Hi, we want to do a robot vacuum cleaner for ordinary homes: hard floors, rugs, pets, and owners who want the place swept while they're out. Plan on 500,000 a year. It doesn't have to map the rooms. It can wander, as long as it doesn't fall downstairs, touches furniture gently and drives itself back to its dock.

It has to go under furniture with 105 mm of clearance and turn round between chair legs 400 mm apart (soft bristles may touch). Keep it under 3.5 kg. It should clean at 0.3 m/s, get up rug edges of 8 mm, fetch dirt from along the skirting board and pull about 400 Pa of suction. I'd like room for 0.6 litre of dirt, up to 0.2 kg. It runs 1.5 hours on a charge, on a budget of 17 W from a 14.4 V battery. Owners must be able to empty it and clear hair from the brushes without tools. Some will pick it up by one wheel, and that mustn't break it.

The dock already exists. It feeds 20.5 V at 1.25 A through two contacts that press up from below, 88 mm apart and 46 mm behind the robot's foremost point, with the robot's pads 10 mm off the floor. Each contact needs a flat landing area of 15 by 16 mm. The dock sends out two infrared beams side by side, at 38 kHz, for the robot to steer between. We also sell a small infrared beacon that people stand in a doorway to close it off. The robot has to notice that one from any side.

The designer's answer:

**What the floor and the owner ask**

At 3.07 kg plus 0.2 kg of dirt the robot weighs 32 N. Four cases size it: driving at 0.3 m/s, climbing an 8 mm edge, hitting a chair leg (½ × 3.27 × 0.3² = 0.15 J), and hanging by one wheel with all 32 N. At 500,000 a year nearly every shaped piece should be moulded and should assemble along straight lines.

**A round body that can turn where it stands**

A square body reaches into corners, but one 340 mm wide sweeps 481 mm as it turns, and the chair legs stand 400 apart. I take a round body with both drive wheels on its diameter. It measures 340 by 339 mm, and its largest radius of 174 sweeps 348.

The wheels stand 236 mm apart and a caster carries the nose. A rear caster as well would take load off the drive wheels in dips, so the tail has only a rib, 6.5 mm off the floor. The battery lies ahead of the axle to keep weight on the caster. I estimate the centre of mass 12 mm ahead of the axle, and 4 mm with a full bin. At a height of about 46 mm, the full robot lifts its nose above 9.8 × 4/46 = 0.85 m/s², so the controller starts at no more than 0.6 m/s² and takes half a second to reach full speed. It brakes as gently in reverse.

**Wheels that drop but do not jack**

Each 72 mm wheel hangs on an arm that pivots 56 mm ahead of the axle and drops 28 degrees, or 26 mm. The motor lies on the pivot's axis, so it only twists as the arm moves, and the arm is also the gear case.

Four gear stages give 3.7 × 3 × 2.73 × 2.09 = 63:1. Three stages would need 4:1 each. The last wheel, of module 1 with 44 teeth, would leave about 11 mm under the case where this one leaves 17.

At 0.2 N m on the wheel and 68% efficiency, the motor gives 4.6 of its 20 mN m stall torque. It then turns at about 7,300 rpm, which is 0.43 m/s. Limited to 1 A, it gives about 0.56 N m. That puts 0.56/0.0115 = 49 N on the output teeth, or 34 MPa in the mating acetal pinion (4.8 wide, form factor 0.3), about half its yield.

A 15 N spring acts 26 mm above the pivot and presses the wheel down with 15 × 26/56 = 7 N. Drive torque adds 0.2/0.056 = 3.6 N. Each wheel carries about 14 N, so the robot does not rise on its springs in normal driving.

The robot's weight passes from a flat on the arm, over the axle, straight into a chassis rib. The spring pulls 27 mm outboard of the module's 1.7 mm inner wall. Unaided, that wall would stand at about 20 MPa for life (410 N mm on 21 mm³), and ABS creeps above about 10. A chassis saddle therefore bears the journal, and a second rib bears the module's rear wall.

**Two brushes and one motor**

A soft TPE beater, 28 mm across, and a 48 mm bristle brush turn against each other and throw dirt back. One motor drives both. It turns the beater at 10,500/6.31 = 1,660 rpm unloaded, and two idlers reverse the bristle brush at 1,070. A second motor would add weight and need its own switch.

The head must rise over rugs. On a single hinge at its front, 7 mm of lift at the beater would be 20 mm at the rear edge, and the passage to the bin would open. Four parallel links, 40 mm long, keep the head level through 7 mm up and 3 mm down. The guard under the brushes ramps from 3 to 10 mm, so an obstacle lifts the head.

A side brush sweeps dirt in from up to 47 mm past the rim. It turns at 10,000/22.7 = 440 rpm. A screw in its hub would call for a tool, so the hub snaps over two prongs on the acetal shaft. I estimate that a pull of 13 N takes it off.

**The fan rides in the bin**

With the fan in the chassis, a second air joint would have to seal each time the bin goes home. In the bin it needs only two electrical contacts, but it takes room from the dirt. Sprung phosphor bronze leaves on both sides follow the bin's play.

So small a fan gives about half its ideal pressure. A 12,400 rpm motor would turn the 42 mm impeller at about 9,300 rpm, under a load of 3 mN m. The tip speed would be 20.5 m/s and the pressure ½ × 1.2 × 20.5² = 250 Pa, where we need 400. The fan motor is therefore wound for 16,800 rpm, with a stall torque of 16 mN m, and takes twice the power. The load grows with the square of the speed, to 3 × (11,760/9,300)² = 4.8 mN m, and there the motor turns at 16,800 × (1 − 4.8/16) = 11,760 rpm. That is 25.9 m/s at the tip, and ½ × 1.2 × 25.9² = 400 Pa.

The filter has 24 cm² open and lies face down, high beside the fan, out of the thrown dirt's way.

**Feeling for stairs, furniture and the dock**

Four cliff sensors look down near the front rim. The front pair is 148 mm ahead of the axle and the caster touches at 118. Stopping from 0.3 m/s takes about 12 mm at a grip of 0.5, as braking moves load from the wheels to the caster. A 20 ms reaction adds 6 mm. With the caster 10 mm further forward that would only just fit, and dusty floors grip less. Here the reaction leaves 24 mm to stop in, enough at a grip of 0.25. Nothing watches behind, so the robot may reverse only over floor it has just crossed.

Six infrared pairs behind a dark polycarbonate window slow it near furniture. The bumper then gives 5 mm. Each lever spring's 4 N becomes 4 × 20/50 = 1.6 N at the lever's tip, square to the bumper's wall, and flags on the levers break light beams.

Two baffled receivers in the nose each see one side, for the dock's beams. A cone mirror on top gathers the doorway beacon's light from all round. It makes the highest point, 92 mm, where the top face is at 81.

**Materials and moulds**

The main housings are ABS, with 3 mm decks and covers, and a draft of 0.55 degrees on most deep faces. Gears, levers and the caster are acetal, which slides well. Windows and the bin's floor are polycarbonate. Tyres are pressed natural rubber. Motor pinions are brass, pressed on knurled shafts. The gear grease must be a PAO type that ABS and acetal bear.

Motors, battery, bronze bushes, pins, sensors, switches and screws are bought.

**Wiring, assembly and service**

One board lies over the battery. Coil springs under it touch the pack and the side motor. The wheel modules and head carry floating plugs that mate as they go in. Sensor leads run along the front rim, and two leads run aft over the roof to the fan's contacts.

Sensors, levers and board go on the chassis first. Wheel modules, head and side gearbox follow from below, then the bin, top cover and keys. The bumper comes next, then the faceplate, once the beacon's lead is plugged in through a hatch. Battery, caster, bottom cover and side brush close the underside. In service, the side brush pulls off, four screws open the bottom cover, and another three free each wheel module.

**Check against the brief**

- Height: met, 92 mm against 105, and 102 with the taller bin.
- Turning between legs: met, 348 mm against 400.
- Mass: met, 3.07 kg against 3.5. That leaves 0.43 kg for the taller body and stronger wheel modules, whose mass has to be worked out.
- Speed: met by calculation, 0.43 m/s against 0.3, and still 0.34 with the pack down to 12 V.
- Rug edge of 8 mm: to be tested. A wheel needs about 16 N × 22.6 mm = 0.36 N m of its 0.56, and a grip of 0.8 on a hard edge, where braking counts on 0.5, so the tyres have lugs 3 mm deep to hook it, where 1.3 mm would give it little to catch. With only the caster up, the tail rib touches from about 5.5 mm of rise and takes load off the wheels. The edge also bears 22.6 mm ahead of the axle, and the centre of mass lies only 12 ahead, so the nose lifts as the wheels climb. The load left on the wheels has to be worked out, and if they slip, the tail rib must sit higher or the tread bite deeper.
- Skirting boards: the bristles reach them; pick-up is to be tested.
- Suction of 400 Pa: missed on a low battery, otherwise to be tested. By calculation the fan just reaches it at 14.4 V (½ × 1.2 × 25.9² = 400 Pa), with nothing spare for a low battery or a clogged filter. At 12 V it gives only about 300 Pa, a miss, so the motor must be wound faster still.
- Dirt volume: missed. I estimate 0.5 litre, of which 0.39 lies below the filter. The body must grow 10 mm taller, to 102 mm, with fan and filter raised as much, which adds 0.13 litre over the bin's 130 cm². How the chassis roof, board, keys and bumper rise with it has to be worked out. Only 0.52 of those 0.63 litres lie below the filter, so volume and suction must be tested with a full bin. To keep clear of 0.6 litre, the filter must be raised further within it.
- Dirt load of 0.2 kg: carried, but it leaves only about 1 N on the caster. Dock contacts that press harder than that lift the nose, so we must ask the buyer for their force, and move weight forward if it is more.
- Run time: to be tested. With 1.8 Ah cells, 14.4 V × 1.8 Ah = 25.9 Wh would give 1.52 hours at 17 W, with nothing spare for an ageing pack. The pack therefore has 3 Ah cells of the same size, which last 43.2/17 = 2.5 hours but take over three hours to charge at 1 A. The five motors' ratings add up to 26 W, so their mean load must stay well below that, and the whole robot's must be measured against the 17 W. Should the 4 W that the faster fan motor adds overrun the budget, the cells last 43.2/21 = 2.1 hours, and 1.6 once a fifth of their capacity is gone. The supply is laid out for 2.5 A running, which is 36 W and would last only 1.2 hours. Anything over 17 W misses the budget, and the motors' loads must then be cut.
- No tools: met for the bin and all three brushes. The side brush pulls off its shaft by hand.
- Lifting by one wheel: missed. I estimate about 36 MPa in the module, where ABS yields near 42. A snatch can double that and drop the robot, so ribs or thicker walls must halve it, and then be tested. Where they fit between wheel and chassis has to be worked out. The model that follows has neither this stronger module nor the taller body, and must not be released without them.
- Gentle contact: to be tested. A slanting hit at full speed brings the bumper strip's tongues close to yield, so the slowing matters. Infrared can miss dark or shiny legs, so the tongues, now 1.6 mm thick, must be made stronger before release.
- Stairs: to be tested, dark and dusty floors above all.
- Dock: pads met, 88 mm apart, 46 mm behind the nose and 10 mm up, each flat over 16 by 17.7 mm. Charging, homing and the doorway beacon are to be tested.
- 500,000 a year: housings, wheels and acetal gears are moulded; tool capacity is still to be planned.

design.py (build123d, millimetres) builds the pieces and their assembly, and ends with product, the parts list, where each made piece names the folder of its shop programs. Its other words: bodies: what moves as one, the first standing still; joins: how the copies of a body hold; joints: a tree, each at 0 in the pose drawn; stops: copies that meet at the end of a range; loops: pins that close a linkage; couples: gears, screws, belts and cables; followers: pushed along until they touch; rolls: how it runs on the floor; springs: their two ends; cables: drawn only; order: each copy with the way it comes from, and how far; show: about six seconds of the product at work; along: threaded on before the wire is fixed; limbs: a latch, tab or flap that bends as part of its piece; yearly: how many are made in a year; spec: the ratings, loads, sizes and flows of such a product; drives: what moves each axis; tools: tool points with their payload. Part 1 of 4:

FILE: design.py
"""Robot vacuum cleaner. +x is its right, +y its nose; the origin lies on the floor midway between the wheels."""

import math

from build123d import *


def polar(r, bearing, about=(0, 0)):
    """A point at a bearing from the nose, positive to the right."""
    return about[0] + r * math.sin(math.radians(bearing)), about[1] + r * math.cos(math.radians(bearing))


def sides(*points):
    """Each point on the right and on the left."""
    return [(s * x, y) for x, y in points for s in (1, -1)]


def bearing(a, b):
    return math.degrees(math.atan2(b[0] - a[0], b[1] - a[1]))


def apex(a, ra, b, rb):
    """The point ra from a and rb from b, to the right of the way from a to b."""
    d = math.dist(a, b)
    return polar(ra, bearing(a, b) + math.degrees(math.acos((ra**2 + d**2 - rb**2) / (2 * ra * d))), a)


def centres(stage):
    """Centre distance of a gear stage (module, pinion teeth, wheel teeth)."""
    return stage[0] * (stage[1] + stage[2]) / 2


def ratio(*stages):
    return math.prod(s[2] / s[1] for s in stages)


# Mouldings and screws
WALL = 2
THIN = 1.8
COVER = 3  # top and bottom covers
SHELL = 2.5  # bin and head
DRAFT = 0.55
BIG, SMALL = 2.9, 2.2  # thread-forming screws
PILOT = {BIG: 2.3, SMALL: 1.75}
CLEAR = {BIG: 3.2, SMALL: 2.5}
BOSS = {BIG: 5.8, SMALL: 4.6}
GEAR_PIN = 2
GEAR_BORE = GEAR_PIN + 0.2
SHIFT = 0.35  # profile shift of small pinions
BACKLASH = 0.14
PINION_W = 2.8
KNURL = 0.02  # raised on a motor's shaft
PRESS = 0.02  # of knurled pins in mouldings; the crests bed in 0.1 further than drawn
BUSH_PRESS = 0.08  # of bushes and of the impeller
BOND = 0.1  # round a sensor in its pocket
GEAR_RELIEF = 0.5  # between a wheel and the gears beside it
LEAD_IN = 0.3
# Gears, their pins and the barrels of the swing arms are packed with a PAO grease that ABS and acetal bear

# Body
BODY_R = 165
TOP_Z = 81
RIM_Z = 20
BELLY_Z = 10
BEVEL_R = 146
FACE_R = 150.5
CAP_R = 104
KEY_RING_R = 28
CLEAN_KEY_R = 17.7
SEAM = 0.3
BIN_ANGLE = 43.4  # of each seam from the tail
SKIRT_END = ((151, 7), (165, -2))  # slanted front edge of a side skirt
LID_Z = TOP_Z - WALL  # upper face of the top cover
LID_UNDER = LID_Z - COVER
LID_SEAT = 74.6
LID_SCREWS = sides((48, -60), (92, 6))
LID_POSTS = sides((122, -68), (31, 130))
FACE_HOOKS = sides((108, -88), (84, 118))
HOOK_Z = 71
BARB_Z = HOOK_Z - 0.2
LEDGE_SLOTS = [(37, 43), (50.5, 54.5)]  # bearings, round the front of the faceplate
ARCH_PAD = (107, 131, -38, 38)

# Bumper
BUMPER_R = 174
BUMPER_ARC = 75
BUMPER_END_R = 62
BUMPER_END = ((152, 13), (167, 4.5))
BUMPER_TRAVEL = 5
BUMPER_SWING = 0.8  # about either peg of its strip
WINDOW_Z = 53
WINDOW_H = 25
WINDOW_END_Y = 43
WINDOW_BARS = (-17.5, 17.5)
WINDOW_MARKS = (-42, -6.5, 33)
WINDOW_DIMPLES = (-67, 67)
STRIP_Z = 17.6
STRIP_SCREWS = sides(*(polar(169.8, a) for a in (7.5, 26, 42, 56)), polar(167.4, 82))
STRIP_BOSS_TOP = 28
STRIP_PEGS = sides(polar(156, 35))
BEACON = (0, 155)
BEACON_D = 21.5
BEACON_SEAT = 79.2
BEACON_FOOT = 84.5
BEACON_TOP = 92
BEACON_SCREWS = sides((5.7, BEACON[1]))
RECEIVER = (4, 6, 4)
MIRROR_TIP = 2.4  # over the receiver, which lies in the mirror's focus
HOMING = sides((3.4, 149))  # a receiver for each of the dock's two beams

# Chassis
DECK = 3
RIB = 2.2
DECK_Z = RIM_Z + 0.2
DECK_TOP = DECK_Z + DECK
ROOF_Z = 62
ROOF_TOP = ROOF_Z + DECK
ARCH_Z = 72.5
ARCH_R = 154.6
BAY_X = 106.4
BAY_END = -103
WELL_Y = (-42.5, 76.3)
BELLY_SCREWS = sides((124, -52), (62, 95))
BELLY_SEAT = 15
BELLY_RIB = 1.4
HEEL_RIBS = (57.5, 87, 127)  # x, from y, to y: they bear on the deck ahead of the screws, and so hold up the battery behind them
CHARGE_PADS = sides((44, 128))
CHARGE_PAD = (16, 19)
CHARGE_SCREW = 15.5  # behind the pad's middle
CHARGE_HOLE = 8  # from the screw to the hole that passes the lead's push-on receptacle
PAD_SCREWS = [(x, y - CHARGE_SCREW) for x, y in CHARGE_PADS]
PAD_T = 0.5
CLIFFS = [(154, 15.5), (154, -15.5), (160, 66.5), (160, -66.5)]  # radius, bearing
CLIFF_SIZE = (30, 8.8)
CLIFF_EAR = 19.5
CLIFF_SEAT = 27
SCAN_R = 158.3
SCAN_Z = 48
SCAN_BEARINGS = (-55, -38, -11, 11, 38, 55)
SCAN_POSTS = sides(polar(159, 29), polar(160.3, 79))
DIODE = (3, 5)  # diameter and length of an infrared emitter or detector
SCAN_GAP = 14  # between the two of a pair
SCAN_AXIS = SCAN_Z + WALL + DIODE[0] / 2
CLIFF_FLOOR = 15.5
CLIFF_PANE = CLIFF_FLOOR + 1.4
CLIFF_BAFFLE = (26, 5.6)
CLIFF_TILT = 20  # of both beams, which cross on the floor
CLIFF_BACK = 28.5  # from there to the back of each diode

# Bump levers
LEVER_PIVOT = (34, 112)
LEVER_Z = (36.3, 40.8)
LEVER_TIP = polar(168.8, 42)
LEVER_SPRING_X = 54
LEVER_SPRING_Y = (95, 113)
OPTO = (75, 116.5)
OPTO_Z = 25
OPTO_HOLES = 19
OPTO_SCREWS = sides(*[(OPTO[0] + s * OPTO_HOLES / 2, OPTO[1]) for s in (1, -1)])

# Main board, keys and battery
BOARD = (-100, 100, 18, 112)
TONGUE = (-11, 11, -30, 19)
BOARD_Z = 66.5
BOARD_T = 1.6
BOARD_TOP = BOARD_Z + BOARD_T
BOARD_SCREWS = sides((92, 26), (62, 84.4))
BOARD_POSTS = sides((20, 104))
KEY_PITCH = 23
KEY_TRAVEL = 0.25
KEY_PLAY = 0.3  # over a key that rests on its switch
KEY_FOOT = BOARD_TOP + 4.3
KEY_PINS = sides((20, 11))
PLATE_Z = 74.6
PLATE_SCREWS = sides((28, 27), (28, -27))
PLATE_POSTS = sides((34, 27))  # hold the board down against the battery's contact springs
CAP_PINS = sides((45, 0))
LAMPS = [(-17, 44), (0, 44), (17, 44)]
LAMP_WELL = (16, 9)
LAMP_WELL_H = 6
SHIELD = [(x, y, 4) for x, y in ((-98, 35), (98, 35), (98, 109), (-73, 109), (-73, 85), (-98, 85))]
SHIELD_T = 0.3
SPEAKER = (-86, 98)
BATTERY = (-66.5, 66.5, 38.6, 81.4)
BATTERY_Z = (BELLY_Z + COVER, 61)
BATTERY_KEY = 43  # a groove in its rear face
BATTERY_CONTACTS = sides((11, 67), (11, 54))
SOCKETS = {"right wheel": (88.5, 56), "left wheel": (-88.5, 56), "head": (15, 25.5), "fan": (45, 24), "right sensors": (44, 106), "left sensors": (-44, 106),
           "right array": (50, 92), "left array": (-50, 92), "homing": (-20, 94), "beacon": (0, 106), "charge": (0, 92)}
WAY_PITCH = 2  # of the plugs on leads
SENSOR_WAYS = {"right sensors": 6, "right array": 5}
TOP_SOCKETS = {"fan": -1, "beacon": 1}  # the way along y that each mouth faces
HATCH = (-16, 16, 104, 136)  # under the faceplate; the beacon's lead is plugged in through it
# Wheel modules and head plug themselves into the board as they go in
MODULE_SOCKETS = {"right wheel": 90, "left wheel": 90, "head": 0}  # how each is turned
PLUG = (12.4, 6.4)
PLUG_PITCH = 2.5
PLUG_SEAT = (50.4, 52.6)  # faces of the panel that a plug floats in
PLUG_HOLE = (9.6, 4)
PLUG_FLOAT = 0.3
SOCKET_MOUTH = 57.5
LEAD_X = 38  # of the two leads that run aft over the roof

# Wheel modules: (y, z) across the arm
TRACK = 236
WHEEL_D = 72
WHEEL_W = 16.5
WHEEL_X = (TRACK - WHEEL_W) / 2
RIM_D = 61
TREADS = 18
TYRE_KEYS = range(0, 360, 60)
TREAD_MIDDLE = (WHEEL_W + 1.2) / 2
AXLE = (0, WHEEL_D / 2)
PIVOT = (56, WHEEL_D / 2)
DROP = 28
WHEEL_STAGES = [(0.5, 10, 37), (0.8, 11, 33), (0.8, 11, 30), (1, 11, 23)]  # module, pinion, wheel
WHEEL_PINS = [polar(centres(WHEEL_STAGES[0]), -62, PIVOT)]
WHEEL_PINS.append(polar(centres(WHEEL_STAGES[1]), -116, WHEEL_PINS[0]))
WHEEL_PINS.append(apex(WHEEL_PINS[1], centres(WHEEL_STAGES[2]), AXLE, centres(WHEEL_STAGES[3])))
WHEEL_MOTOR_TURN = 28
ARM_X = 127.5
ARM_RIM = 132
ARM_PLANES = [(129.8, 134.6), (134.9, 137.7), (138, 140.8)]  # the three layers of gears
ARM_LID = (141.1, 142.7)
ARM_SCREWS = [(32.5, 53), (12, 24.2), (46.5, 26)]
ARM_SCREW_SEAT = 140.5
BARREL_R = 14
BARREL_X = 97
JOURNAL_R = BARREL_R + 2.2
HUB_X = 119.3
HUB_SQUARE = 5.6
STOP_LUG = (110, 118)
STOP_LUG_T = 5
STOP_LUG_ANGLE = 35
RIDE_STOP = (-8, 8, 57)  # a flat over the axle that bears the robot's weight: from y, to y, height
MODULE_WALL = 1.7  # beside the wheel
MODULE_X = 82
MODULE_BACK = (WELL_Y[0] + 0.5, 3.4)  # rear face and thickness of the wall that the spring hangs on
MODULE_LUGS = [(77, 45), (77, 67)]
LUG_CUP = (11, 7.5, 9)  # width, bore and depth of the cup that stiffens each lug
MODULE_FOOT = (136, -51)
MODULE_SCREWS = [(99, 38.8), (96, 73.2), (122, 73.2)]
MODULE_EAR = 3.5
SPRING_X = 134.5
SPRING_Z = 62
SPRING_HOOKS = (-34, 58)
SPRING_PEG = (SPRING_HOOKS[1], SPRING_Z)
HOOK_D = 4.5
SPRING_WIRE = 1.1
PEG_END = SPRING_X + 4
HOOK_END = SPRING_X + 1.2  # a screw and washer keep the eye on the arm's peg
SPRING_ENDS = (SPRING_HOOKS[0] - (HOOK_D + SPRING_WIRE) / 2, SPRING_HOOKS[1] + (HOOK_D + SPRING_WIRE) / 2)
# The chassis takes the spring's pull at both ends: a saddle bears the journal, and the spring's keeper the module's rear wall
SADDLE = (123.5, 126.5, AXLE[0] + WHEEL_D / 2 + 1, WELL_Y[1] + 1)
SADDLE_TIP = PIVOT[1] + 3
SEAT_PLAY = 0.05
KEEPER_LEAD_IN = (4, 6)  # along y and z
DROP_SWITCH = (112.5, 56.25, 53)
DROP_LEVER = (5.7, 7.2, 18)  # its hinge from the switch's middle and back, and its free angle
SWITCH_PEGS = 6.5
ENCODER_D = 23
ENCODER_T = 1.2
ENCODER_PADS_R = 9.5

# Motors: can diameter, length, shaft, distance between the holes, their thread, pilot boss
WHEEL_MOTOR = (24.4, 30.8, 2, 17, 3, 6.4)  # frame 370
SIDE_MOTOR = (24.4, 30.5, 2, 17, 3, 6.4)  # frame 370
FAN_MOTOR = (24.4, 18.5, 2, 17, 2, 6.2)  # frame 310
BRUSH_MOTOR = (27.7, 47, 2.3, 16, 2.5, 10)  # frame 395
TAG_R = 8  # of a motor's terminals
TAGS = sides((TAG_R, 0))
TAG_HOLE = 1.1

# Caster
CASTER = (0, 126)
CASTER_TRAIL = 8
CASTER_WELL = 47
ROLLER_D = 26
ROLLER_W = 24
CASTER_AXLE_HOLE = 3 - PRESS
STEM_D = 5
STEM_Z = (27, 48)  # under the fork's roof, over the socket

# Cleaning head: (y, z)
GUARD_HINGE = (18, 16)
HEAD_PIN_HOLE, HEAD_PIN_PLAY = 3 - PRESS, 3.2
HEAD_LIFT = 7
HEAD_SINK = 3  # below a level floor
# The head hangs on two pairs of parallel links, which lie level in the middle of its travel
LINK = 40
LINK_RISE = (HEAD_LIFT - HEAD_SINK) / 2
LINK_SLOPE = math.degrees(math.asin(LINK_RISE / LINK))
LINK_SWING = math.degrees(math.asin((HEAD_LIFT - LINK_RISE) / LINK))
LINK_SHAFTS = [(30, 18), (30, 48)]
LINK_STUDS = [polar(-LINK, 90 - LINK_SLOPE, at) for at in LINK_SHAFTS]
LINK_X = (101.6, 103.8)
LINK_SHAFT = (3, 212)
LINK_HUB = 9
STUD_D = 5
HEAD_X = 86
HEAD_OUT = 103.8
HEAD_END = -76.5
OUTLET = (28, 44)  # the guard's lip and the hood's edge
FENCE_TOP = 54.5  # the hood's rear flange, which laps the throat at every height
HEAD_SHELF = 19.8
HOOD_CREST = (-52, 52)
BEATER = (-7.5, 14)
BRISTLE_D = 48
MOTOR_STAGE = (0.6, 11, 54)
BRUSH_STAGES = [(0.8, 14, 18), (0.8, 18, 14), (0.8, 14, 14), (0.8, 14, 28)]
BRUSH_SPAN = sum(centres(s) for s in BRUSH_STAGES[1:])
BRISTLE = (BEATER[0] - math.sqrt(BRUSH_SPAN**2 - (BRISTLE_D / 2 - BEATER[1]) ** 2), BRISTLE_D / 2)
IDLERS = [polar(sum(centres(s) for s in BRUSH_STAGES[1:k]), bearing(BEATER, BRISTLE), BEATER) for k in (2, 3)]
HEAD_TILT = 35  # of the line from the beater to the motor
HEAD_COMPOUND = polar(centres(BRUSH_STAGES[0]), HEAD_TILT, BEATER)
HEAD_MOTOR = polar(centres(MOTOR_STAGE), HEAD_TILT, HEAD_COMPOUND)
HEAD_PLANES = [(88.3, 93.3), (93.7, 97.7)]
HEAD_PINION_W = HEAD_PLANES[1][1] - HEAD_PLANES[1][0]
HEAD_PINION_BORE = 2.38  # reamed 3/32 inch; it goes over the knurl of the 2.3 shaft
HEAD_LID = 99.5
HOOD_SCREWS = [(-20, 33), (-56, 44.5), (9.3, 9)]
HOOD_LUG = 9.6
HEAD_LID_SCREWS = [(-57, 37), (-25, 8.6), (-26, 47), (21, 29)]
SOCKET_X = 80
GEAR_BUSH = (10, 12, 8)
BRUSH_SQUARE = 5.6
BRUSH_GRIP = 4  # of the square in its socket
BRUSH_ENDS = (-74, 76)
CAP_KEY = 10
CAP_FACE = -HEAD_X + WALL + BRUSH_GRIP + 0.8  # with the guard open, a brush slides this way out of its socket
CAP_FLOOR = CAP_FACE + 1.6
BRUSH_SHAFT = (4, CAP_FLOOR - 6, 78)  # diameter, from, to
GUARD_Z = (3, 5.5)
GUARD_REAR = -76
GUARD_RAMP = ((10.5, GUARD_Z[0]), (20.5, BELLY_Z))  # lifts the head over whatever passes under the belly
SKID = (-50, -6, 1)  # from y, to y, height
GUARD_WIRES = [-1.5 + 35 * k for k in (-1.5, -0.5, 0.5, 1.5)]
WIRE_D = 1.2
WIRE_Y = (-68.5, 15.5)
WIRE_LOW = 2
WIRE_TOPS = (GUARD_Z[1] + 3.6, 12.6)
WIRE_RAMP = [(11, WIRE_LOW), (WIRE_Y[1], 5)]
WIRE_BEND = 1.5
WIRE_TAIL = 2.4  # clinched over the guard
LATCH_X = 94
LATCH_W = 10
LATCH_Y = -73  # the edge that the latches hook over
HEAD_EARS = (-61, -53)  # they rest on the carrier when the robot is lifted
LATCH_TAB = (-70, -65)  # of the guard; a latch snaps over it
CARRIER_LUGS = [(-60, 24.8), (-7, 24.8)]
CARRIER_FEET = sides((114.5, -88))
CARRIER_FOOT = BELLY_Z + COVER + 0.2
CARRIER_EAR = 3
CARRIER_SEAT = 40
CARRIER_TOP = 60
DIRT_SENSOR = (-35, -44)

# Side brush
SIDE_BRUSH = (114, 90)
SIDE_BRUSH_R = 76
SIDE_BRUSH_TURN = -2
SIDE_STAGES = [(0.5, 10, 48), (0.5, 11, 52)]
SIDE_AXIS = (86, 95)
SIDE_PIN = apex(SIDE_BRUSH, centres(SIDE_STAGES[1]), SIDE_AXIS, centres(SIDE_STAGES[0]))
SIDE_TURN = bearing(SIDE_AXIS, SIDE_PIN)
SIDE_Z = (16, 18, 28, 30)  # faces of the lid and of the case's roof
SIDE_PLANES = [(18.3, 22.3), (22.6, 25.6)]
SIDE_EARS = [(74, 110), (67, 90.2)]
SIDE_SCREWS = [polar(10.8, SIDE_TURN + 180, SIDE_AXIS), (98.5, 81.5)]
SIDE_SQUARE = 4.8
SIDE_CONTACTS = [polar(TAG_R, SIDE_TURN + a, SIDE_AXIS) for a in (0, 180)]
SIDE_DROOP = 4.9

# Bin
BIN_X = 102
BIN_FRONT = -80
BIN_ROOF = ROOF_Z - 0.5
BIN_STEP = -105
BIN_TOP = LID_UNDER - 0.5
BIN_SCREWS = sides((94, -94), (96, -122), (71, -139))
BIN_SCREW_Z = 48
GRILLE = (58, 26, 3.6, 9)  # half width, lowest slot, pitch, slots
RELEASE = (0, -143)
RELEASE_D = 28.4
RELEASE_TRAVEL = 3.2
RELEASE_FLANGE = RELEASE_D + 4  # shuts the gap round the button
TAIL_SKID = (-150, -118, 6.5)  # from y, to y, height
CATCH_Y = (-114, -110)
CATCH_TOP = LID_UNDER + 1.9
DOOR_HINGE = (-83.5, RIM_Z + 1.6)
MOUTH = (-80, 80, 27, 50, 4)
SEAL = (-MOUTH[1] - 6, MOUTH[1] + 6, MOUTH[2] - 3.6, MOUTH[3] + 6, 4)
SEAL_T = 4
THROAT = (-79.6, HEAD_END - 0.5)  # the carrier's wall between bin and head; the door squeezes its seal by a quarter
FAN = (-36, -132)
VOLUTE = ((22.3, 160), (28.5, 450))  # radius and bearing at the tongue and at the outlet
IMPELLER_D = 42
FAN_EYE = 34  # the air comes in round the motor
FAN_Z = (33.8, 35.8, 50, 52)  # faces of the fan's floor and of the scroll's deck
FAN_SHAFT = 11
IMPELLER_FOOT = FAN_Z[1] + 1
FAN_TAG = FAN_Z[3] + FAN_MOTOR[1] + 1  # height of the motor's leads
FAN_ROOM = (-58, 64.5, -94)
EXHAUST_Y = -148.6  # front of the duct behind the grille
OPEN_SLOTS = [(-27, -2), (0, 27), (29, 55)]  # where the slots at the fan's height go through
FLOOR_SCREWS = [(-61, -113), (-11, -112), (30, -152.5)]
SCROLL_SCREWS = [(-56, -96), (-24, -96), (68, -96), (68, -128), (-18, -156)]
FILTER = (0, 64, -146.8, -95)
FILTER_Z = (FAN_Z[2] - 4, FAN_Z[2])
FILTER_PIP = FILTER[3] - 9
RAIL_END = FILTER_PIP - 8
FINGER_GAP = 1.2  # under the deck
FILTER_PANES = [(FILTER[0] + 3.5 + 19.5 * k, FILTER[0] + 21.5 + 19.5 * k, FILTER[2] + 3.5, FILTER[3] - 3.5) for k in range(3)]
MAT = (FILTER[0] + 1.5, FILTER[1] - 1.5, FILTER[2] + 1.5, FILTER[3] - 1.5)
MAT_Z, MAT_T = FILTER_Z[0] + 1.5, 1
FAN_CONTACTS = sides((11, -95))  # screws of the chassis's leaves
BIN_CONTACTS = sides((11, -99))
BIN_CONTACT_Z = 56.5
LEAF_T = 0.3
LEAF_W = 6
LEAF_BEND = 3 * LEAF_T
# Each fan contact is a bowed spring finger, whose nose follows the bin's sprung blade through the play of the catch
BLADE_BACK = BIN_STEP + 0.2
BLADE_H = 19
BLADE_FREE = 7  # degrees that the free blade leans further forward than it sits
BOW_H = 7  # of the nose
BOW_LEAN = (15, 30)  # of the arm, aft, and of the tip, forward
BOW_TIP = 1.5
BOW_PRESS = 0.3  # of the nose into the blade
BOW_FREE = 5  # degrees that the free finger leans further aft than it is drawn


# Sketches


def rect(x0, x1, y0, y1, r=0):
    with BuildSketch() as s:
        with Locations(((x0 + x1) / 2, (y0 + y1) / 2)):
            if r:
                RectangleRounded(abs(x1 - x0), abs(y1 - y0), r)
            else:
                Rectangle(abs(x1 - x0), abs(y1 - y0))
    return s.sketch


def rects(w, h, *points, r=0, turn=0):
    with BuildSketch() as s:
        with Locations(*(points or [(0, 0)])):
            if r:
                RectangleRounded(w, h, r, rotation=turn)
            else:
                Rectangle(w, h, rotation=turn)
    return s.sketch


def discs(d, *points):
    with BuildSketch() as s:
        with Locations(*(points or [(0, 0)])):
            Circle(d / 2)
    return s.sketch


def rings(outer, inner, *points):
    return discs(outer, *points) - discs(inner, *points)


def poly(*points):
    """A polygon; a third number rounds that corner."""
    with BuildSketch() as s:
        with BuildLine():
            Polyline(*[p[:2] for p in points], close=True)
        make_face()
        for p in points:
            if len(p) > 2:
                fillet(s.vertices().sort_by_distance((p[0], p[1], 0))[0], p[2])
    return s.sketch


def sector(r0, r1, a0, a1):
    """Part of a ring about the origin, between two bearings."""
    with BuildSketch() as s:
        with BuildLine():
            for r in (r0, r1):
                ThreePointArc(polar(r, a0), polar(r, (a0 + a1) / 2), polar(r, a1))
            for a in (a0, a1):
                Line(polar(r0, a), polar(r1, a))
        make_face()
    return s.sketch


def belt(*circles):
    """The outline that a belt takes round circles (centre, radius), given clockwise."""
    pairs = list(zip(circles, circles[1:] + circles[:1]))
    ways = [bearing(a, b) - math.degrees(math.acos((ra - rb) / math.dist(a, b))) for (a, ra), (b, rb) in pairs]
    with BuildSketch() as s:
        with BuildLine():
            for ((a, ra), (b, rb)), way, after in zip(pairs, ways, ways[1:] + ways[:1]):
                Line(polar(ra, way, a), polar(rb, way, b))
                ThreePointArc(polar(rb, way, b), polar(rb, way + (after - way) % 360 / 2, b), polar(rb, after, b))
        make_face()
    return s.sketch


def bar(a, b, width):
    return belt((a, width / 2), (b, width / 2))


def both(sketch):
    """A sketch with its mirror image on the left."""
    with BuildSketch() as s:
        add(sketch)
        mirror(about=Plane.YZ)
    return s.sketch


def grown(sketch, by):
    with BuildSketch() as s:
        add(sketch)
        offset(amount=by, kind=Kind.INTERSECTION)
    return s.sketch


def around(sketch, *bearings):
    """Copies of a sketch, turned about the origin to these bearings."""
    with BuildSketch() as s:
        with Locations(*[Rot(0, 0, -b) for b in bearings]):
            add(sketch)
    return s.sketch


def teeth(module, count, shift=0):
    """A spur gear of 20 degrees pressure angle, with a tooth on +x."""
    pitch, pressure = module * count / 2, math.radians(20)
    base, root, tip = pitch * math.cos(pressure), pitch + module * (shift - 1.25), pitch + module * (shift + 1)
    involute = lambda a: math.tan(a) - a
    thick = module * (math.pi / 2 + 2 * shift * math.tan(pressure)) - BACKLASH / 2
    half = lambda r: math.degrees(thick / (2 * pitch) + involute(pressure) - involute(math.acos(min(base / r, 1))))
    start = base if base > root + 0.1 * module else root
    edges = []
    for k in range(count):
        at = lambda r, side, step=0: polar(r, 90 + (k + step) * 360 / count + side * half(r))
        for side in (-1, 1):
            edges.append(Edge.make_three_point_arc(at(start, side), at(0.55 * start + 0.45 * tip, side), at(tip, side)))
            if start > root:
                edges.append(Edge.make_line(at(root, side), at(start, side)))
        edges += [Edge.make_line(at(tip, -1), at(tip, 1)), Edge.make_line(at(root, 1), at(root, -1, 1))]
    with BuildSketch() as s:
        make_face(edges)
    return s.sketch


# Features. Along "X" a sketch is drawn in (y, z), along "Y" in (x, z).


def level(along, at):
    return {"X": Plane.YZ.offset(at), "Y": Plane.XZ.offset(-at), "Z": Plane.XY.offset(at)}[along]


def prism(sketch, start, end, along="Z", draft=None):
    """A sketch extruded from start to end. Over 3 mm it narrows by the draft; a negative draft widens it."""
    draft = DRAFT * (abs(end - start) > 3.001) if draft is None else draft
    plane = level(along, start)
    way = level(along, end).origin - plane.origin
    solids = []
    for face in sketch.faces():
        solid = Solid.extrude(plane.location * face, way)
        if draft:
            flanks = [f for f in solid.faces() if abs(f.normal_at().dot(plane.z_dir)) < 0.5]
            solid = solid.draft(flanks, Plane(plane.origin, z_dir=way), draft)
        solids.append(solid)
    return Part(solids)


def turned(profile, at=(0, 0), along="Z"):
    """A profile in (radius, distance along the axis), revolved about an axis through a point."""
    place = level(along, 0).location * Pos(*at) * Rot(180 * (along == "Y"), 0, 0)
    return Part([place * Solid.revolve(Plane.XZ.location * face, 360, Axis.Z) for face in profile.faces()])


def pad(sketch, root, tip, along="Z", draft=None):
    add(prism(sketch, root, tip, along, draft))


def pocket(sketch, mouth, floor, along="Z", draft=None):
    add(prism(sketch, mouth, floor, along, draft), mode=Mode.SUBTRACT)


def window(sketch, start, end, along="Z"):
    """A cut without draft, through a thin wall or for a pin."""
    pocket(sketch, start, end, along, 0)


def trim(solid):
    add(solid, mode=Mode.INTERSECT)


def hollow(solid):
    add(solid, mode=Mode.SUBTRACT)


def bosses(points, root, tip, screw, along="Z", depth=None):
    """Screw bosses with their pilot holes, open at the tip."""
    pad(discs(BOSS[screw], *points), tip, root, along, -DRAFT)
    pocket(discs(PILOT[screw], *points), tip, tip + math.copysign(depth or abs(root - tip), root - tip), along)


def lugs(points, bearings):
    """Small screw bosses in plan, each tied to the wall that lies at its bearing."""
    return Sketch() + [bar(at, polar(5, way, at), BOSS[SMALL]) for at, way in zip(points, bearings)]


def posts(points, back, tip, screw):
    """Tall screw posts, cored out from the back of the wall that they stand on."""
    way = math.copysign(1, tip - back)
    pad(discs(BOSS[screw] + 0.6, *points), tip, back, draft=-DRAFT)
    pocket(discs(PILOT[screw], *points), tip, tip - way * 11)
    pocket(discs(BOSS[screw] - 2.2, *points), tip - way * 10.5, back, draft=-DRAFT)


def left_hand(part):
    with BuildPart() as p:
        add(part)
        mirror(about=Plane.YZ, mode=Mode.REPLACE)
    return p.part


# Outlines that several pieces share


def body_shape(inset=0, foot=RIM_Z):
    """The round body above the rim: wall, shoulder and top."""
    return turned(poly((0, foot), (BODY_R + 0.3 - inset + (RIM_Z - foot) / 100, foot), (BODY_R - 0.3 - inset, 77 - 0.75 * inset, 9 - inset),
                       (FACE_R + 1, TOP_Z - 0.3 - inset), (0, TOP_Z - 0.3 - inset)))


def belly_shape(inset=0, top=RIM_Z):
    """The body below the rim: flat belly and bevel."""
    return turned(poly((0, BELLY_Z + inset), (BEVEL_R - 0.2 * inset, BELLY_Z + inset, 25 - inset), (BODY_R + 0.2 - inset, 17.6 + 0.66 * inset),
                       (BODY_R + 0.3 - inset, top), (0, top)))


def notched(radius, nose=None, rear=None):
    """A disc with a round notch (centre y, radius, radius of the blends) at its nose, its rear or both."""
    ends, edges = [], []
    for way, notch in ((1, nose), (-1, rear)):
        if not notch:
            ends.append((0, way * radius))
            continue
        y, r, blend = notch
        centre = apex((0, 0), radius - blend, (0, abs(y)), r + blend)
        on_rim, on_notch = polar(radius, bearing((0, 0), centre)), polar(blend, bearing(centre, (0, abs(y))), centre)
        middle = polar(blend, (bearing(centre, on_rim) + bearing(centre, on_notch)) / 2, centre)
        edges += [Edge.make_three_point_arc(*[(s * u, way * v) for u, v in (on_rim, middle, on_notch)]) for s in (1, -1)]
        edges.append(Edge.make_three_point_arc(*[(u, way * v) for u, v in (on_notch, (0, abs(y) - r), (-on_notch[0], on_notch[1]))]))
        ends.append((on_rim[0], way * on_rim[1]))
    edges += [Edge.make_three_point_arc(*[(s * u, v) for u, v in (ends[0], (radius, 0), ends[1])]) for s in (1, -1)]
    with BuildSketch() as s:
        make_face(edges)
    return s.sketch


def face_outline(grow=0, nose=True):
    """The faceplate's edge, with its notches for the beacon receiver and the bin release."""
    return notched(FACE_R + grow, nose and (BEACON[1] + 2, 22 - grow, 22 + grow), (RELEASE[1], 19.5 - grow, 20 + grow))


def bumper_line(inset=0):
    """The bumper's edge in plan: one long arc that curls in at both ends."""
    end = polar(BUMPER_R - BUMPER_END_R, BUMPER_ARC)
    curl = [polar(BUMPER_END_R - inset, a, end) for a in (BUMPER_ARC, 100, 120)]
    arcs = [[(-x, y) for x, y in curl[::-1]], [polar(BUMPER_R - inset, a) for a in (-BUMPER_ARC, 0, BUMPER_ARC)], curl]
    return [Edge.make_three_point_arc(*a) for a in arcs]


def bumper_plan(inset=0):
    arcs = bumper_line(inset)
    with BuildSketch() as s:
        make_face([*arcs, Edge.make_line(arcs[-1] @ 1, arcs[0] @ 0)])
    return s.sketch


def behind(edge):
    """All that lies behind a slanted edge and its mirror image."""
    far, near = polar(40, bearing(*edge), edge[1]), polar(-30, bearing(*edge), edge[0])
    return poly((-near[0], near[1]), near, far, (far[0], -200), (-far[0], -200), (-far[0], far[1]))


def tail(half_width, front, angle):
    """The bin's bay in plan: parallel sides that flare along the seams."""
    knee, far = (half_width, -half_width / math.tan(math.radians(angle))), polar(250, 180 - angle)
    return poly((-half_width, front), (half_width, front), knee, far, (-far[0], far[1]), (-knee[0], knee[1]))


def underside_plan(rear_r, inset):
    """What the rear body and the pressed-in bumper leave free."""
    return (discs(2 * rear_r) & behind(SKIRT_END)) + Pos(0, -BUMPER_TRAVEL) * bumper_plan(inset)


def cliff_place(radius, turn):
    """A cliff sensor's place; its ear points away from the nose."""
    return Pos(*polar(radius, turn)) * Rot(0, 0, -turn + 180 * (turn < 0))


def cliff_screws():
    return [tuple((cliff_place(*c) * Pos(CLIFF_EAR, 0)).position)[:2] for c in CLIFFS]


def side_case_plan(grow=0):
    return belt((SIDE_AXIS, 15 + grow), (SIDE_PIN, 14.8 + grow), (SIDE_BRUSH, 16 + grow))


# Top


def make_faceplate():
    with BuildPart() as p:
        pad(face_outline() - discs(2 * (CAP_R + SEAM)), LID_Z, TOP_Z)
        chamfer(p.edges().group_by(Axis.Z)[-1], 0.5)
        window(discs(2 * (CAP_R + 3.3)), LID_Z, LID_Z + 1)  # rebate over the cap's flange
        for x, y in FACE_HOOKS:
            s = math.copysign(1, x)
            hook = poly((x - s * 0.9, LID_Z), (x + s * 0.9, LID_Z), (x + s * 0.75, BARB_Z), (x + s * 1.5, BARB_Z), (x + s * 1.5, BARB_Z - 0.5),
                        (x + s * 0.4, BARB_Z - 2.5), (x - s * 0.7, BARB_Z - 2.5))
            add(prism(hook, y - 5, y + 5, "Y", 0) & prism(rects(8, 8, (x, y)), LID_Z, HOOK_Z - 3))
    return p.part


def make_centre_cap():
    with BuildPart() as p:
        pad(rings(2 * CAP_R, 2 * (KEY_RING_R + SEAM)), LID_Z, TOP_Z)
        chamfer(p.edges().group_by(Axis.Z)[-1], 0.5)
        pad(rings(2 * CAP_R + 6, 2 * CAP_R - 2), LID_Z, LID_Z + 1)
        pad(discs(2.4, *CAP_PINS), LID_Z, PLATE_Z)
        window(rects(12, 7, *LAMPS, r=2), LID_Z, LID_Z + 0.9)  # the lamps glow through the smoked plastic here
    return p.part


def make_top_cover():
    arch = grown(rect(*ARCH_PAD, 2), 0.4)
    with BuildPart() as p:
        # side skirts with their shoulders
        add(body_shape())
        hollow(body_shape(COVER, RIM_Z - 1) - prism(discs(2 * FACE_R + 5), LID_UNDER, TOP_Z, draft=0))
        window(discs(2 * (FACE_R + 0.6)), LID_Z, TOP_Z)
        trim(prism(behind(SKIRT_END) - tail(BIN_X, -100, BIN_ANGLE + 0.6), RIM_Z, TOP_Z))
        # deck under the faceplate, with the ledge that the bumper's lip rides over
        pad(face_outline(nose=False) + ((discs(310, (0, 3.5)) & rect(-200, 200, -200, 157)) - behind(SKIRT_END)), LID_UNDER, LID_Z)
        pad(Pos(0, 3.5) * both(sector(152.3, 154.9, 8, 56)), LID_UNDER, 63)  # apron
        pad(sector(90, 118, -60, 60), LID_UNDER, LID_SEAT)
        window(sector(92, 116, -59, 59), LID_Z, LID_SEAT + 2.4)  # handle recess
        pad(Sketch() + [sector(r, r + 1.4, 100, 260) for r in (70, 84, 99)] + around(rect(-0.7, 0.7, 71, 100), 105, 120, 160, 180, 200, 240, 255), LID_UNDER, LID_UNDER - 3)
        window(discs(136) + both(arch) + bar((0, BEACON[1] - BUMPER_TRAVEL + 1.45), (0, 170), 24) + rect(-5.5, 5.5, CATCH_Y[0] - 0.2, CATCH_Y[1] + 1), LID_Z, LID_UNDER)
        window(rect(*HATCH, 3), LID_Z, LID_SEAT)
        window(both(Sketch() + [sector(FACE_R - 1, FACE_R + 1.8, *slot) for slot in LEDGE_SLOTS]), LID_Z, LID_Z - 1.5)
        # screw cups and the catches of the faceplate's hooks
        pad(discs(9.6, *LID_SCREWS, *LID_POSTS), LID_UNDER, LID_SEAT)
        window(discs(6.2, *LID_SCREWS, *LID_POSTS), LID_Z, LID_SEAT + THIN)
        window(discs(CLEAR[BIG], *LID_SCREWS, *LID_POSTS), LID_Z, LID_SEAT)
        pad(rects(2, 9, *[(x + math.copysign(1.95, x), y) for x, y in FACE_HOOKS]), LID_UNDER, HOOK_Z)
        window(rects(2.7, 8.6, *[(x - math.copysign(0.4, x), y) for x, y in FACE_HOOKS]), LID_Z, LID_UNDER)
    return p.part


def make_button_plate():
    face = PLATE_Z + WALL
    with BuildPart() as p:
        pad(discs(125), PLATE_Z, face)
        pad(rings(121.6, 118) + rings(63.6, 60.4), face, LID_Z, draft=DRAFT)
        pad(discs(2.4, *sides((CLEAN_KEY_R + 2.6, 0))), PLATE_Z, PLATE_Z - 2.6)  # clock the centre key
        pad(discs(3, *PLATE_POSTS), PLATE_Z, BOARD_TOP)
        window(discs(6.2, *PLATE_SCREWS), face, face - 0.3)
        pins = [(x, s * y) for x, y in KEY_PINS for s in (1, -1)]
        window(discs(2 * CLEAN_KEY_R + 0.5) + discs(CLEAR[BIG], *PLATE_SCREWS) + discs(2.6, *CAP_PINS) + discs(2.7, *pins)
               + discs(4, (0, KEY_PITCH), (0, -KEY_PITCH)) + rects(12, 7, *LAMPS, r=2), face, PLATE_Z)
    return p.part


def make_clean_key():
    r, flange = CLEAN_KEY_R, PLATE_Z - KEY_PLAY
    with BuildPart() as p:
        with BuildSketch(Plane.XZ):
            with BuildLine():
                Polyline((r - 2, TOP_Z), (r - 0.6, TOP_Z), (r - 0.07, TOP_Z - 0.5), (r, flange), (r + 2.6, flange), (r + 2.6, flange - 1.2), (r - 1.5, flange - 1.2),
                         (r - 1.6, TOP_Z - 1.8), (1.5, TOP_Z - 2.8), (1.4, KEY_FOOT), (0, KEY_FOOT), (0, TOP_Z - 1.2))
                TangentArc((0, TOP_Z - 1.2), (r - 2, TOP_Z), tangent=(1, 0))
            make_face()
        revolve(axis=Axis.Z)
        window(discs(2.8, *sides((r + 2.6, 0))), flange, flange - 1.2)
    return p.part


def make_ring_key():
    plan = rings(2 * KEY_RING_R, 2 * (CLEAN_KEY_R + SEAM)) & rect(-40, 40, SEAM / 2, 40)
    foot, flange = PLATE_Z + WALL + KEY_TRAVEL + KEY_PLAY, LID_Z - KEY_PLAY
    with BuildPart() as p:
        pad(plan, foot, TOP_Z)
        chamfer(p.edges().group_by(Axis.Z)[-1], 0.4)
        pad(sector(KEY_RING_R - 1, KEY_RING_R + 1.7, -80, 80), flange - 1.2, flange)
        window(grown(plan, -1.4), foot, TOP_Z - 1.6)
        pad(discs(2.4, *KEY_PINS), TOP_Z - 1.6, PLATE_Z - 1)
        pad(discs(2.8, (0, KEY_PITCH)), TOP_Z - 1.6, KEY_FOOT)
    return p.part


# Bumper


def window_slot(grow=0):
    r = WINDOW_H / 2
    return bar((WINDOW_END_Y + r, WINDOW_Z), (220, WINDOW_Z), WINDOW_H + 2 * grow)

def bumper_skin(outer, inner):
    """A layer of the bumper's wall, between two depths under its face."""
    return turned(poly((BUMPER_R - outer, RIM_Z), (BUMPER_R - 0.6 - outer, 82.5), (BUMPER_R - 0.6 - inner, 82.5), (BUMPER_R - inner, RIM_Z)))


def bumper_opening():
    return Pos(0, 4) * notched(152.4, (BEACON[1] - 4, 14, 25))


def make_bumper():
    section = poly((BUMPER_R, RIM_Z), (BUMPER_R - 0.6, 82.5, 11), (161.6, 82.5), (160.2, 81.4), (138, 81.1), (138, 79.8),
                   (BUMPER_R - WALL - 0.57, 79.2, 8), (BUMPER_R - WALL, RIM_Z))
    path = Wire(bumper_line())
    start = Pos(*polar(BUMPER_R - BUMPER_END_R, -BUMPER_ARC)) * Rot(0, 0, 90 + 120) * Pos(BUMPER_END_R - BUMPER_R, 0)
    with BuildPart() as p:
        sweep(start * Plane.XZ.location * section.face(), path)
        add(turned(poly((0, 80), (13, 80), (13, 80.8), (11.4, 82.6, 2), (BEACON_D / 2 + 0.2, BEACON_FOOT), (0, BEACON_FOOT)), BEACON))
        pad(bar(BEACON, (0, BUMPER_R), 23) & discs(2 * 166), BEACON_SEAT, 80.5)
        window(bumper_opening(), 79, 83)
        pocket(behind(BUMPER_END), RIM_Z, 83, draft=-DRAFT)
        pocket(discs(17.6, BEACON), BEACON_FOOT, 78)
        # window opening with its rebate
        hollow(prism(window_slot(-1.5), -180, 180, "X", 0) & bumper_skin(-1, 4))
        hollow(prism(window_slot(), -180, 180, "X", 0) & bumper_skin(-1, 1))
        # bosses for the strip; the last pair runs up to the lip
        curls = sides(polar(BUMPER_R - BUMPER_END_R, BUMPER_ARC))
        for at, centre in zip(STRIP_SCREWS, [(0, 0)] * 8 + curls):
            r, top = (BUMPER_END_R, TOP_Z) if centre in curls else (BUMPER_R, STRIP_BOSS_TOP)
            add(prism(bar(at, polar(4, bearing(centre, at), at), BOSS[SMALL] - 0.6), RIM_Z, top, draft=-DRAFT) & bumper_core(r, centre))
        pocket(discs(PILOT[SMALL], *STRIP_SCREWS[:-2]), RIM_Z, RIM_Z + 6.5)
        pocket(discs(PILOT[SMALL], *STRIP_SCREWS[-2:]), RIM_Z, RIM_Z + 18)
    return p.part


def bumper_core(r=BUMPER_R, centre=(0, 0)):
    """The room inside the middle of the bumper's wall."""
    return turned(poly((0, RIM_Z), (r - 1, RIM_Z), (r - 1.6, 80.6, 9.5), (0, 80.6)), centre)


def make_window():
    low, high = WINDOW_Z - WINDOW_H / 2, WINDOW_Z + WINDOW_H / 2

    def strips(bearings, width, z0, z1, draft):
        """Upright strips through the face, their sides parallel to y."""
        return prism(Sketch() + [rects(width * math.cos(math.radians(b)), 20, polar(BUMPER_R - 0.4, b)) for b in bearings], z0, z1, draft=draft)

    def ribs(bearings, z0, z1):
        """The shallow groove round each flush rib."""
        return strips(bearings, 3.6, z0 - 1, z1 + 1, -DRAFT) - strips(bearings, 1.4, z0, z1, DRAFT)

    with BuildPart() as p:
        add(prism(window_slot(-0.1), -180, 180, "X", 0) & bumper_skin(0, 1))
        add(prism(window_slot(-1.6), -180, 180, "X", 0) & bumper_skin(0.5, WALL + 0.1))
        hollow(ribs(WINDOW_BARS, low - 1, high + 1) & bumper_skin(-1, 0.4))  # between its three panes
        hollow((ribs(WINDOW_MARKS, WINDOW_Z - 8, WINDOW_Z) + strips(WINDOW_DIMPLES, 4, WINDOW_Z - 9, WINDOW_Z + 1, -DRAFT)) & bumper_skin(-1, 0.3))
    return p.part


def make_bumper_strip():
    with BuildPart() as p:
        pad(bumper_plan(0.3) - bumper_plan(7.7) - behind(BUMPER_END), STRIP_Z, RIM_Z)
        pad(both(bar(STRIP_PEGS[0], polar(163, bearing((0, 0), STRIP_PEGS[0])), 14) & rect(0, 200, STRIP_PEGS[0][1] - 3.3, 200)), RIM_Z - 1.6, RIM_Z)  # tongues under the chassis
        pad(discs(4, *STRIP_PEGS), RIM_Z, RIM_Z + 3)
        window(both(sector(160, 167.9, CLIFFS[2][1] - 6.5, CLIFFS[2][1] + 8)), STRIP_Z, RIM_Z)  # passes the side cliff sensors
        window(discs(4.5, *STRIP_SCREWS), STRIP_Z, STRIP_Z + 1)
        window(discs(CLEAR[SMALL], *STRIP_SCREWS), STRIP_Z, RIM_Z)
    return p.part


def make_beacon_lens():
    r, top, foot = BEACON_D / 2 - 0.5, BEACON_TOP - WALL, BEACON_SEAT + 0.2
    with BuildPart() as p:
        add(turned(poly((7, 81), (8.5, 81), (8.6, BEACON_FOOT), (r, BEACON_FOOT), (r - 0.6, top), (r - 2.2, top), (r - 2.3, BEACON_FOOT + 1), (7.1, BEACON_FOOT + 0.6)), BEACON))
        pad(discs(BOSS[SMALL] - 0.4, *BEACON_SCREWS), BEACON_FOOT, foot)
        pocket(discs(PILOT[SMALL], *BEACON_SCREWS), foot, BEACON_FOOT)
    return p.part


def make_beacon_cap():
    r, under = BEACON_D / 2, BEACON_TOP - WALL
    with BuildPart() as p:
        add(turned(poly((0, BEACON_TOP), (r, BEACON_TOP, 0.8), (r, under), (0, under)), BEACON))
        pad(discs(2, BEACON), under, under - 1.5)  # centres it on the mirror
    return p.part


def make_beacon_mirror():
    """A bright, hollow-sided cone under the cap: it gathers level beams from all sides on the receiver."""
    focus, top, r = BEACON_SEAT + RECEIVER[2], BEACON_TOP - WALL, BEACON_D / 2 - 2.9
    parabola = [((h**2 - MIRROR_TIP**2) / (2 * MIRROR_TIP), focus + h) for h in (MIRROR_TIP + 0.2, 4.2, top - 1.1 - focus)]
    with BuildPart() as p:
        with BuildSketch(Plane.XZ.offset(-BEACON[1])):
            with BuildLine():
                ThreePointArc(*parabola)
                Polyline(parabola[-1], (r, top - 1.1), (r, top), (1.05, top), (1.05, top - 2), (0, top - 2), (0, parabola[0][1]), parabola[0])
            make_face()
        revolve(axis=Axis((*BEACON, 0), (0, 0, 1)))
    return p.part


def make_beacon_holder():
    with BuildPart() as p:
        pad(discs(21, BEACON), BEACON_SEAT - THIN, BEACON_SEAT)
        pad(rects(6.6, 8.6, BEACON), BEACON_SEAT, BEACON_SEAT + 3)
        window(rects(RECEIVER[0] + BOND, RECEIVER[1] + BOND, BEACON), BEACON_SEAT + 3, BEACON_SEAT)
        window(discs(CLEAR[SMALL], *BEACON_SCREWS), BEACON_SEAT - THIN, BEACON_SEAT)
        window(bar(BEACON, (0, BEACON[1] - 12), 2), BEACON_SEAT - THIN, BEACON_SEAT + 3)  # the lead is laid in from behind
    return p.part


# Underside


def make_bottom_cover():
    def dish(grow):
        return turned(poly((0, 0), (60, 0), (60, BELLY_Z - 1 + grow), (49, BELLY_Z - 1 + grow), (36, BELLY_Z + 3.2 + grow, 30), (0, BELLY_Z + 3.2 + grow)), SIDE_BRUSH)

    tread, beside = rect(-26, 26, 71, 101, 7), BAY_X + MODULE_WALL  # a wheel's opening is flush with the module's wall
    with BuildPart() as p:
        add(belly_shape(top=RIM_Z - 0.3) - dish(0))
        hollow(belly_shape(COVER, RIM_Z + 1) - dish(THIN))
        window(rect(-200, 200, -200, 200) - underside_plan(BODY_R + 2, 9.6), 0, 30)
        window(tail(HEAD_OUT + 0.4, 33, BIN_ANGLE + 0.5) + both(poly((beside, -40, 3), (144, -40, 3), (144, 55, 3), (ARM_X - 1, 55, 3), (ARM_X - 1, 47), (beside, 47, 3))), 0, 30)
        cliffs = [cliff_place(*c) * rects(CLIFF_SIZE[0] + 3, CLIFF_SIZE[1] + 13, (0, math.copysign(5, c[1])), r=4) for c in CLIFFS]
        window(discs(CASTER_WELL, CASTER) + discs(33, SIDE_BRUSH) + rects(CHARGE_PAD[0] + 0.8, CHARGE_PAD[1] + 0.8, *CHARGE_PADS) + cliffs, 0, 30)
        # reliefs for the strip's tongues and ends, the side gearbox and the pads' screws; ribs under the deck
        window(both(rects(23, 27, (STRIP_PEGS[0][0] + 3.5, STRIP_PEGS[0][1]))), RIM_Z - 2, RIM_Z)
        window(both(rect(157, 170, -5, 24)) - behind(SKIRT_END), STRIP_Z - 0.3, RIM_Z)
        window(side_case_plan(0.5), SIDE_Z[0] - 0.3, RIM_Z)
        window(discs(7, *PAD_SCREWS), BELLY_Z + THIN, RIM_Z)
        x, y0, y1 = HEEL_RIBS
        pad(rects(2 * x, BELLY_RIB, (0, 89), (0, 99)) + rects(BELLY_RIB, 10, (0, 94)) + rects(BELLY_RIB, 19, *sides((30, 99))), BELLY_Z + COVER, RIM_Z - 0.3)
        pad(rects(BELLY_RIB, y1 - y0, *sides((x, (y0 + y1) / 2))), BELLY_Z + COVER, DECK_Z)
        pad(discs(10.6, *BELLY_SCREWS), BELLY_SEAT, BELLY_Z + COVER - 0.5, draft=-3)
        pocket(discs(7.5, *BELLY_SCREWS), BELLY_Z, BELLY_SEAT - THIN)
        window(discs(CLEAR[BIG], *BELLY_SCREWS), BELLY_Z, BELLY_SEAT)
        # diamond tread and the recesses for labels
        pad(tread, BELLY_Z, BELLY_Z - 0.9)
        diamonds = [(7.2 * i + 3.6 * (j % 2) - 21.6, 86 + 3.6 * j) for j in range(-3, 4) for i in range(7 - j % 2)]
        window(rects(3.8, 3.8, *diamonds, turn=45), BELLY_Z - 0.9, BELLY_Z - 0.3)
        window(rect(-74, 62, 41, 69, 5) + rect(-120, -80, 62, 88, 2), BELLY_Z, BELLY_Z + 0.3)
    return p.part


# Bin


def bin_plan(inset=0, front=BIN_FRONT):
    return grown(tail(BIN_X, front, BIN_ANGLE), -inset)


def grille_slots():
    """The slots are blind, but for those that the fan blows through."""
    half, low, pitch, count = GRILLE
    with BuildSketch() as s:
        for k in range(count):
            corner = (3, 1, 0)[min(k, count - 1 - k, 2)]
            add(rects(2 * (half - corner), 1.6, (0, low + k * pitch), r=0.7))
    through = s.sketch & (Sketch() + [rect(*span, *FAN_Z[1:3]) for span in OPEN_SLOTS])
    blind = prism(s.sketch, -180, -140, "Y", 0) - prism(discs(2 * (BODY_R - 1.2)), RIM_Z, TOP_Z, draft=0)
    return blind + (prism(through, -180, -140, "Y", 0) - prism(discs(2 * (BODY_R - SHELL - 0.6)), RIM_Z, TOP_Z, draft=0))


def make_bin_shell():
    def steps(inset, front):
        """Low roof under the chassis, high roof under the top cover, and the band that shows."""
        plan = bin_plan(inset, front)
        low = prism(plan, RIM_Z, TOP_Z + 1)
        return low - prism(rect(-150, 150, BIN_STEP - inset, 0), TOP_Z + 2, BIN_ROOF - inset) - prism(face_outline(0.6 + inset, False), TOP_Z + 2, BIN_TOP - inset)

    clean = rect(*FAN_ROOM[:2], -171, FAN_ROOM[2])
    with BuildPart() as room:
        add(body_shape(SHELL, RIM_Z - 1) & steps(SHELL, BIN_FRONT + 10))
        # walls of the clean room, the release button's guide and seat, and the bosses
        pocket((grown(clean, THIN) - clean) & rect(-90, 90, -170, 0), FAN_Z[3], TOP_Z, draft=-DRAFT)
        pocket(discs(RELEASE_D + 5.6, RELEASE), BIN_TOP - SHELL, TOP_Z, draft=-DRAFT)
        for points, z in ((BIN_SCREWS, BIN_SCREW_Z), (SCROLL_SCREWS, FAN_Z[3]), (BIN_CONTACTS, BIN_CONTACT_Z)):
            pocket(discs(BOSS[SMALL], *points), z, TOP_Z, draft=-DRAFT)
        pocket(both(rect(BIN_X - 5, BIN_X, DOOR_HINGE[0] - 2.6, DOOR_HINGE[0] - 1.2)), 45, TOP_Z, draft=-DRAFT)  # door stops
        window(rect(-BIN_X, BIN_X, DOOR_HINGE[0] - 2.8, DOOR_HINGE[0] - 1.1), BIN_ROOF - SHELL - 3, TOP_Z)
    with BuildPart() as p:
        add(body_shape() & steps(0, BIN_FRONT))
        pad(both(rect(BIN_X - 1, BIN_X + 2, -106, -87)), RIM_Z, RIM_Z + WALL)  # runners
        hollow(room.part)
        hollow(grille_slots())
        pocket(discs(RELEASE_D + 0.5, RELEASE), TOP_Z, BIN_TOP - SHELL, draft=-DRAFT)
        window(rect(-5.5, 5.5, CATCH_Y[0] - 0.3, CATCH_Y[1] + 0.3), BIN_TOP, BIN_TOP - SHELL)
        window(rects(LEAF_W + 0.5, 1.5, *[(x, BIN_STEP + 0.9) for x, _ in BIN_CONTACTS]) + rects(17, 2.2, (0, DOOR_HINGE[0])), BIN_ROOF, BIN_ROOF - SHELL)
        window(both(rects(6, 3.3, (BIN_X - 1, DOOR_HINGE[0]))), RIM_Z, RIM_Z + 3.3)  # notches for the door's pins
        for points, z, depth in ((BIN_SCREWS[:2], BIN_SCREW_Z, 11.5), (BIN_SCREWS[2:], BIN_SCREW_Z, 16), (SCROLL_SCREWS, FAN_Z[3], 16), (BIN_CONTACTS, BIN_CONTACT_Z, 5)):
            pocket(discs(PILOT[SMALL], *points), z, z + depth)
    return p.part


def make_bin_floor():
    (y0, y1, low), top = TAIL_SKID, BIN_SCREW_Z
    skid = poly((y1, BELLY_Z + 1), (y1, BELLY_Z), (y1 - 14, low, 20), (y0 + 10, low, 8), (y0, BELLY_Z + 2.6), (y0 + 4, BELLY_Z + 2.6))
    with BuildPart() as p:
        add(belly_shape() & prism(bin_plan(), RIM_Z, BELLY_Z - 1))
        hollow(belly_shape(SHELL, RIM_Z + 1) & prism(bin_plan(SHELL), RIM_Z + 1, BELLY_Z))
        pad(rect(MOUTH[0] + 0.5, MOUTH[1] - 0.5, BIN_FRONT - 1, THROAT[1] - 0.3), RIM_Z, RIM_Z - WALL)  # sill that the open door lies on
        add(prism(skid, -2, 2, "X", 0) & prism(rect(-1, 1, y0 - 1, y1 + 1), low - 0.5, RIM_Z, draft=-DRAFT))  # keeps the floor clear when the robot rears
        # screw posts
        add(prism(discs(7.8, *BIN_SCREWS), top, BELLY_Z, draft=-DRAFT) & belly_shape(1, top))
        pocket(discs(5, *BIN_SCREWS), top - WALL, BELLY_Z - 1, draft=-DRAFT)
        window(discs(CLEAR[SMALL], *BIN_SCREWS), top, top - WALL)
    return p.part


def make_bin_release():
    r, top, arm = RELEASE_D / 2, TOP_Z - 0.3, BIN_TOP - SHELL
    with BuildPart() as p:
        with BuildSketch(Plane.XZ.offset(-RELEASE[1])):
            with BuildLine():
                Polyline((r - 1.8, top), (r - 0.6, top), (r - 0.1, top - 0.5), (r, arm), (RELEASE_FLANGE / 2, arm), (RELEASE_FLANGE / 2, arm - 3), (r - 1.6, arm - 3),
                         (r - 1.7, top - 2), (5, top - 3.1), (2, top - 3.1), (1.78, FAN_Z[3] + RELEASE_TRAVEL), (0, FAN_Z[3] + RELEASE_TRAVEL), (0, top - 1.4))
                TangentArc((0, top - 1.4), (r - 1.8, top), tangent=(1, 0))
            make_face()
        revolve(axis=Axis((*RELEASE, 0), (0, 0, 1)))
        pad(rect(-6.5, 6.5, RELEASE[1] + r - 0.4, CATCH_Y[1] + 1.5), arm - 3, arm)
        catch = poly((CATCH_Y[0], arm), (CATCH_Y[1], arm), (CATCH_Y[1] - 0.1, BIN_TOP), (CATCH_Y[0] + 0.7, CATCH_TOP), (CATCH_Y[0] + 0.05, CATCH_TOP))
        add(prism(catch, -6, 6, "X", 0) & prism(rect(-5, 5, -120, -100), arm, LID_Z))
    return p.part


# Chassis


def spring_keeper():
    """A rib under the arch: its side keeps the spring on its peg, and its back bears the module's rear wall."""
    x, front, low, (run, rise) = PEG_END + 1.3, SPRING_HOOKS[0] + 2.5, SPRING_Z - 2, KEEPER_LEAD_IN
    back = sum(MODULE_BACK) - (ARCH_Z - DECK_Z + WALL) * math.tan(math.radians(DRAFT)) + SEAT_PLAY
    with BuildPart() as p:
        pad(rect(x - 0.9, x + 0.9, back, front), ARCH_Z, low)
        window(poly((back, low), (back + run, low), (back, low + rise)), x - 1, x + 1, "X")
    return p.part


def saddle():
    """A rib under the arch that lies on the outer end of the journal, and reaches down between it and the tyre."""
    (x0, x1, _, front), r = SADDLE, JOURNAL_R + SEAT_PLAY
    with BuildPart() as p:
        pad(rect(*SADDLE), ARCH_Z, SADDLE_TIP)
        window(discs(2 * r, PIVOT) + rect(PIVOT[0], front, PIVOT[1], PIVOT[1] + r), x0, x1, "X")
    return p.part
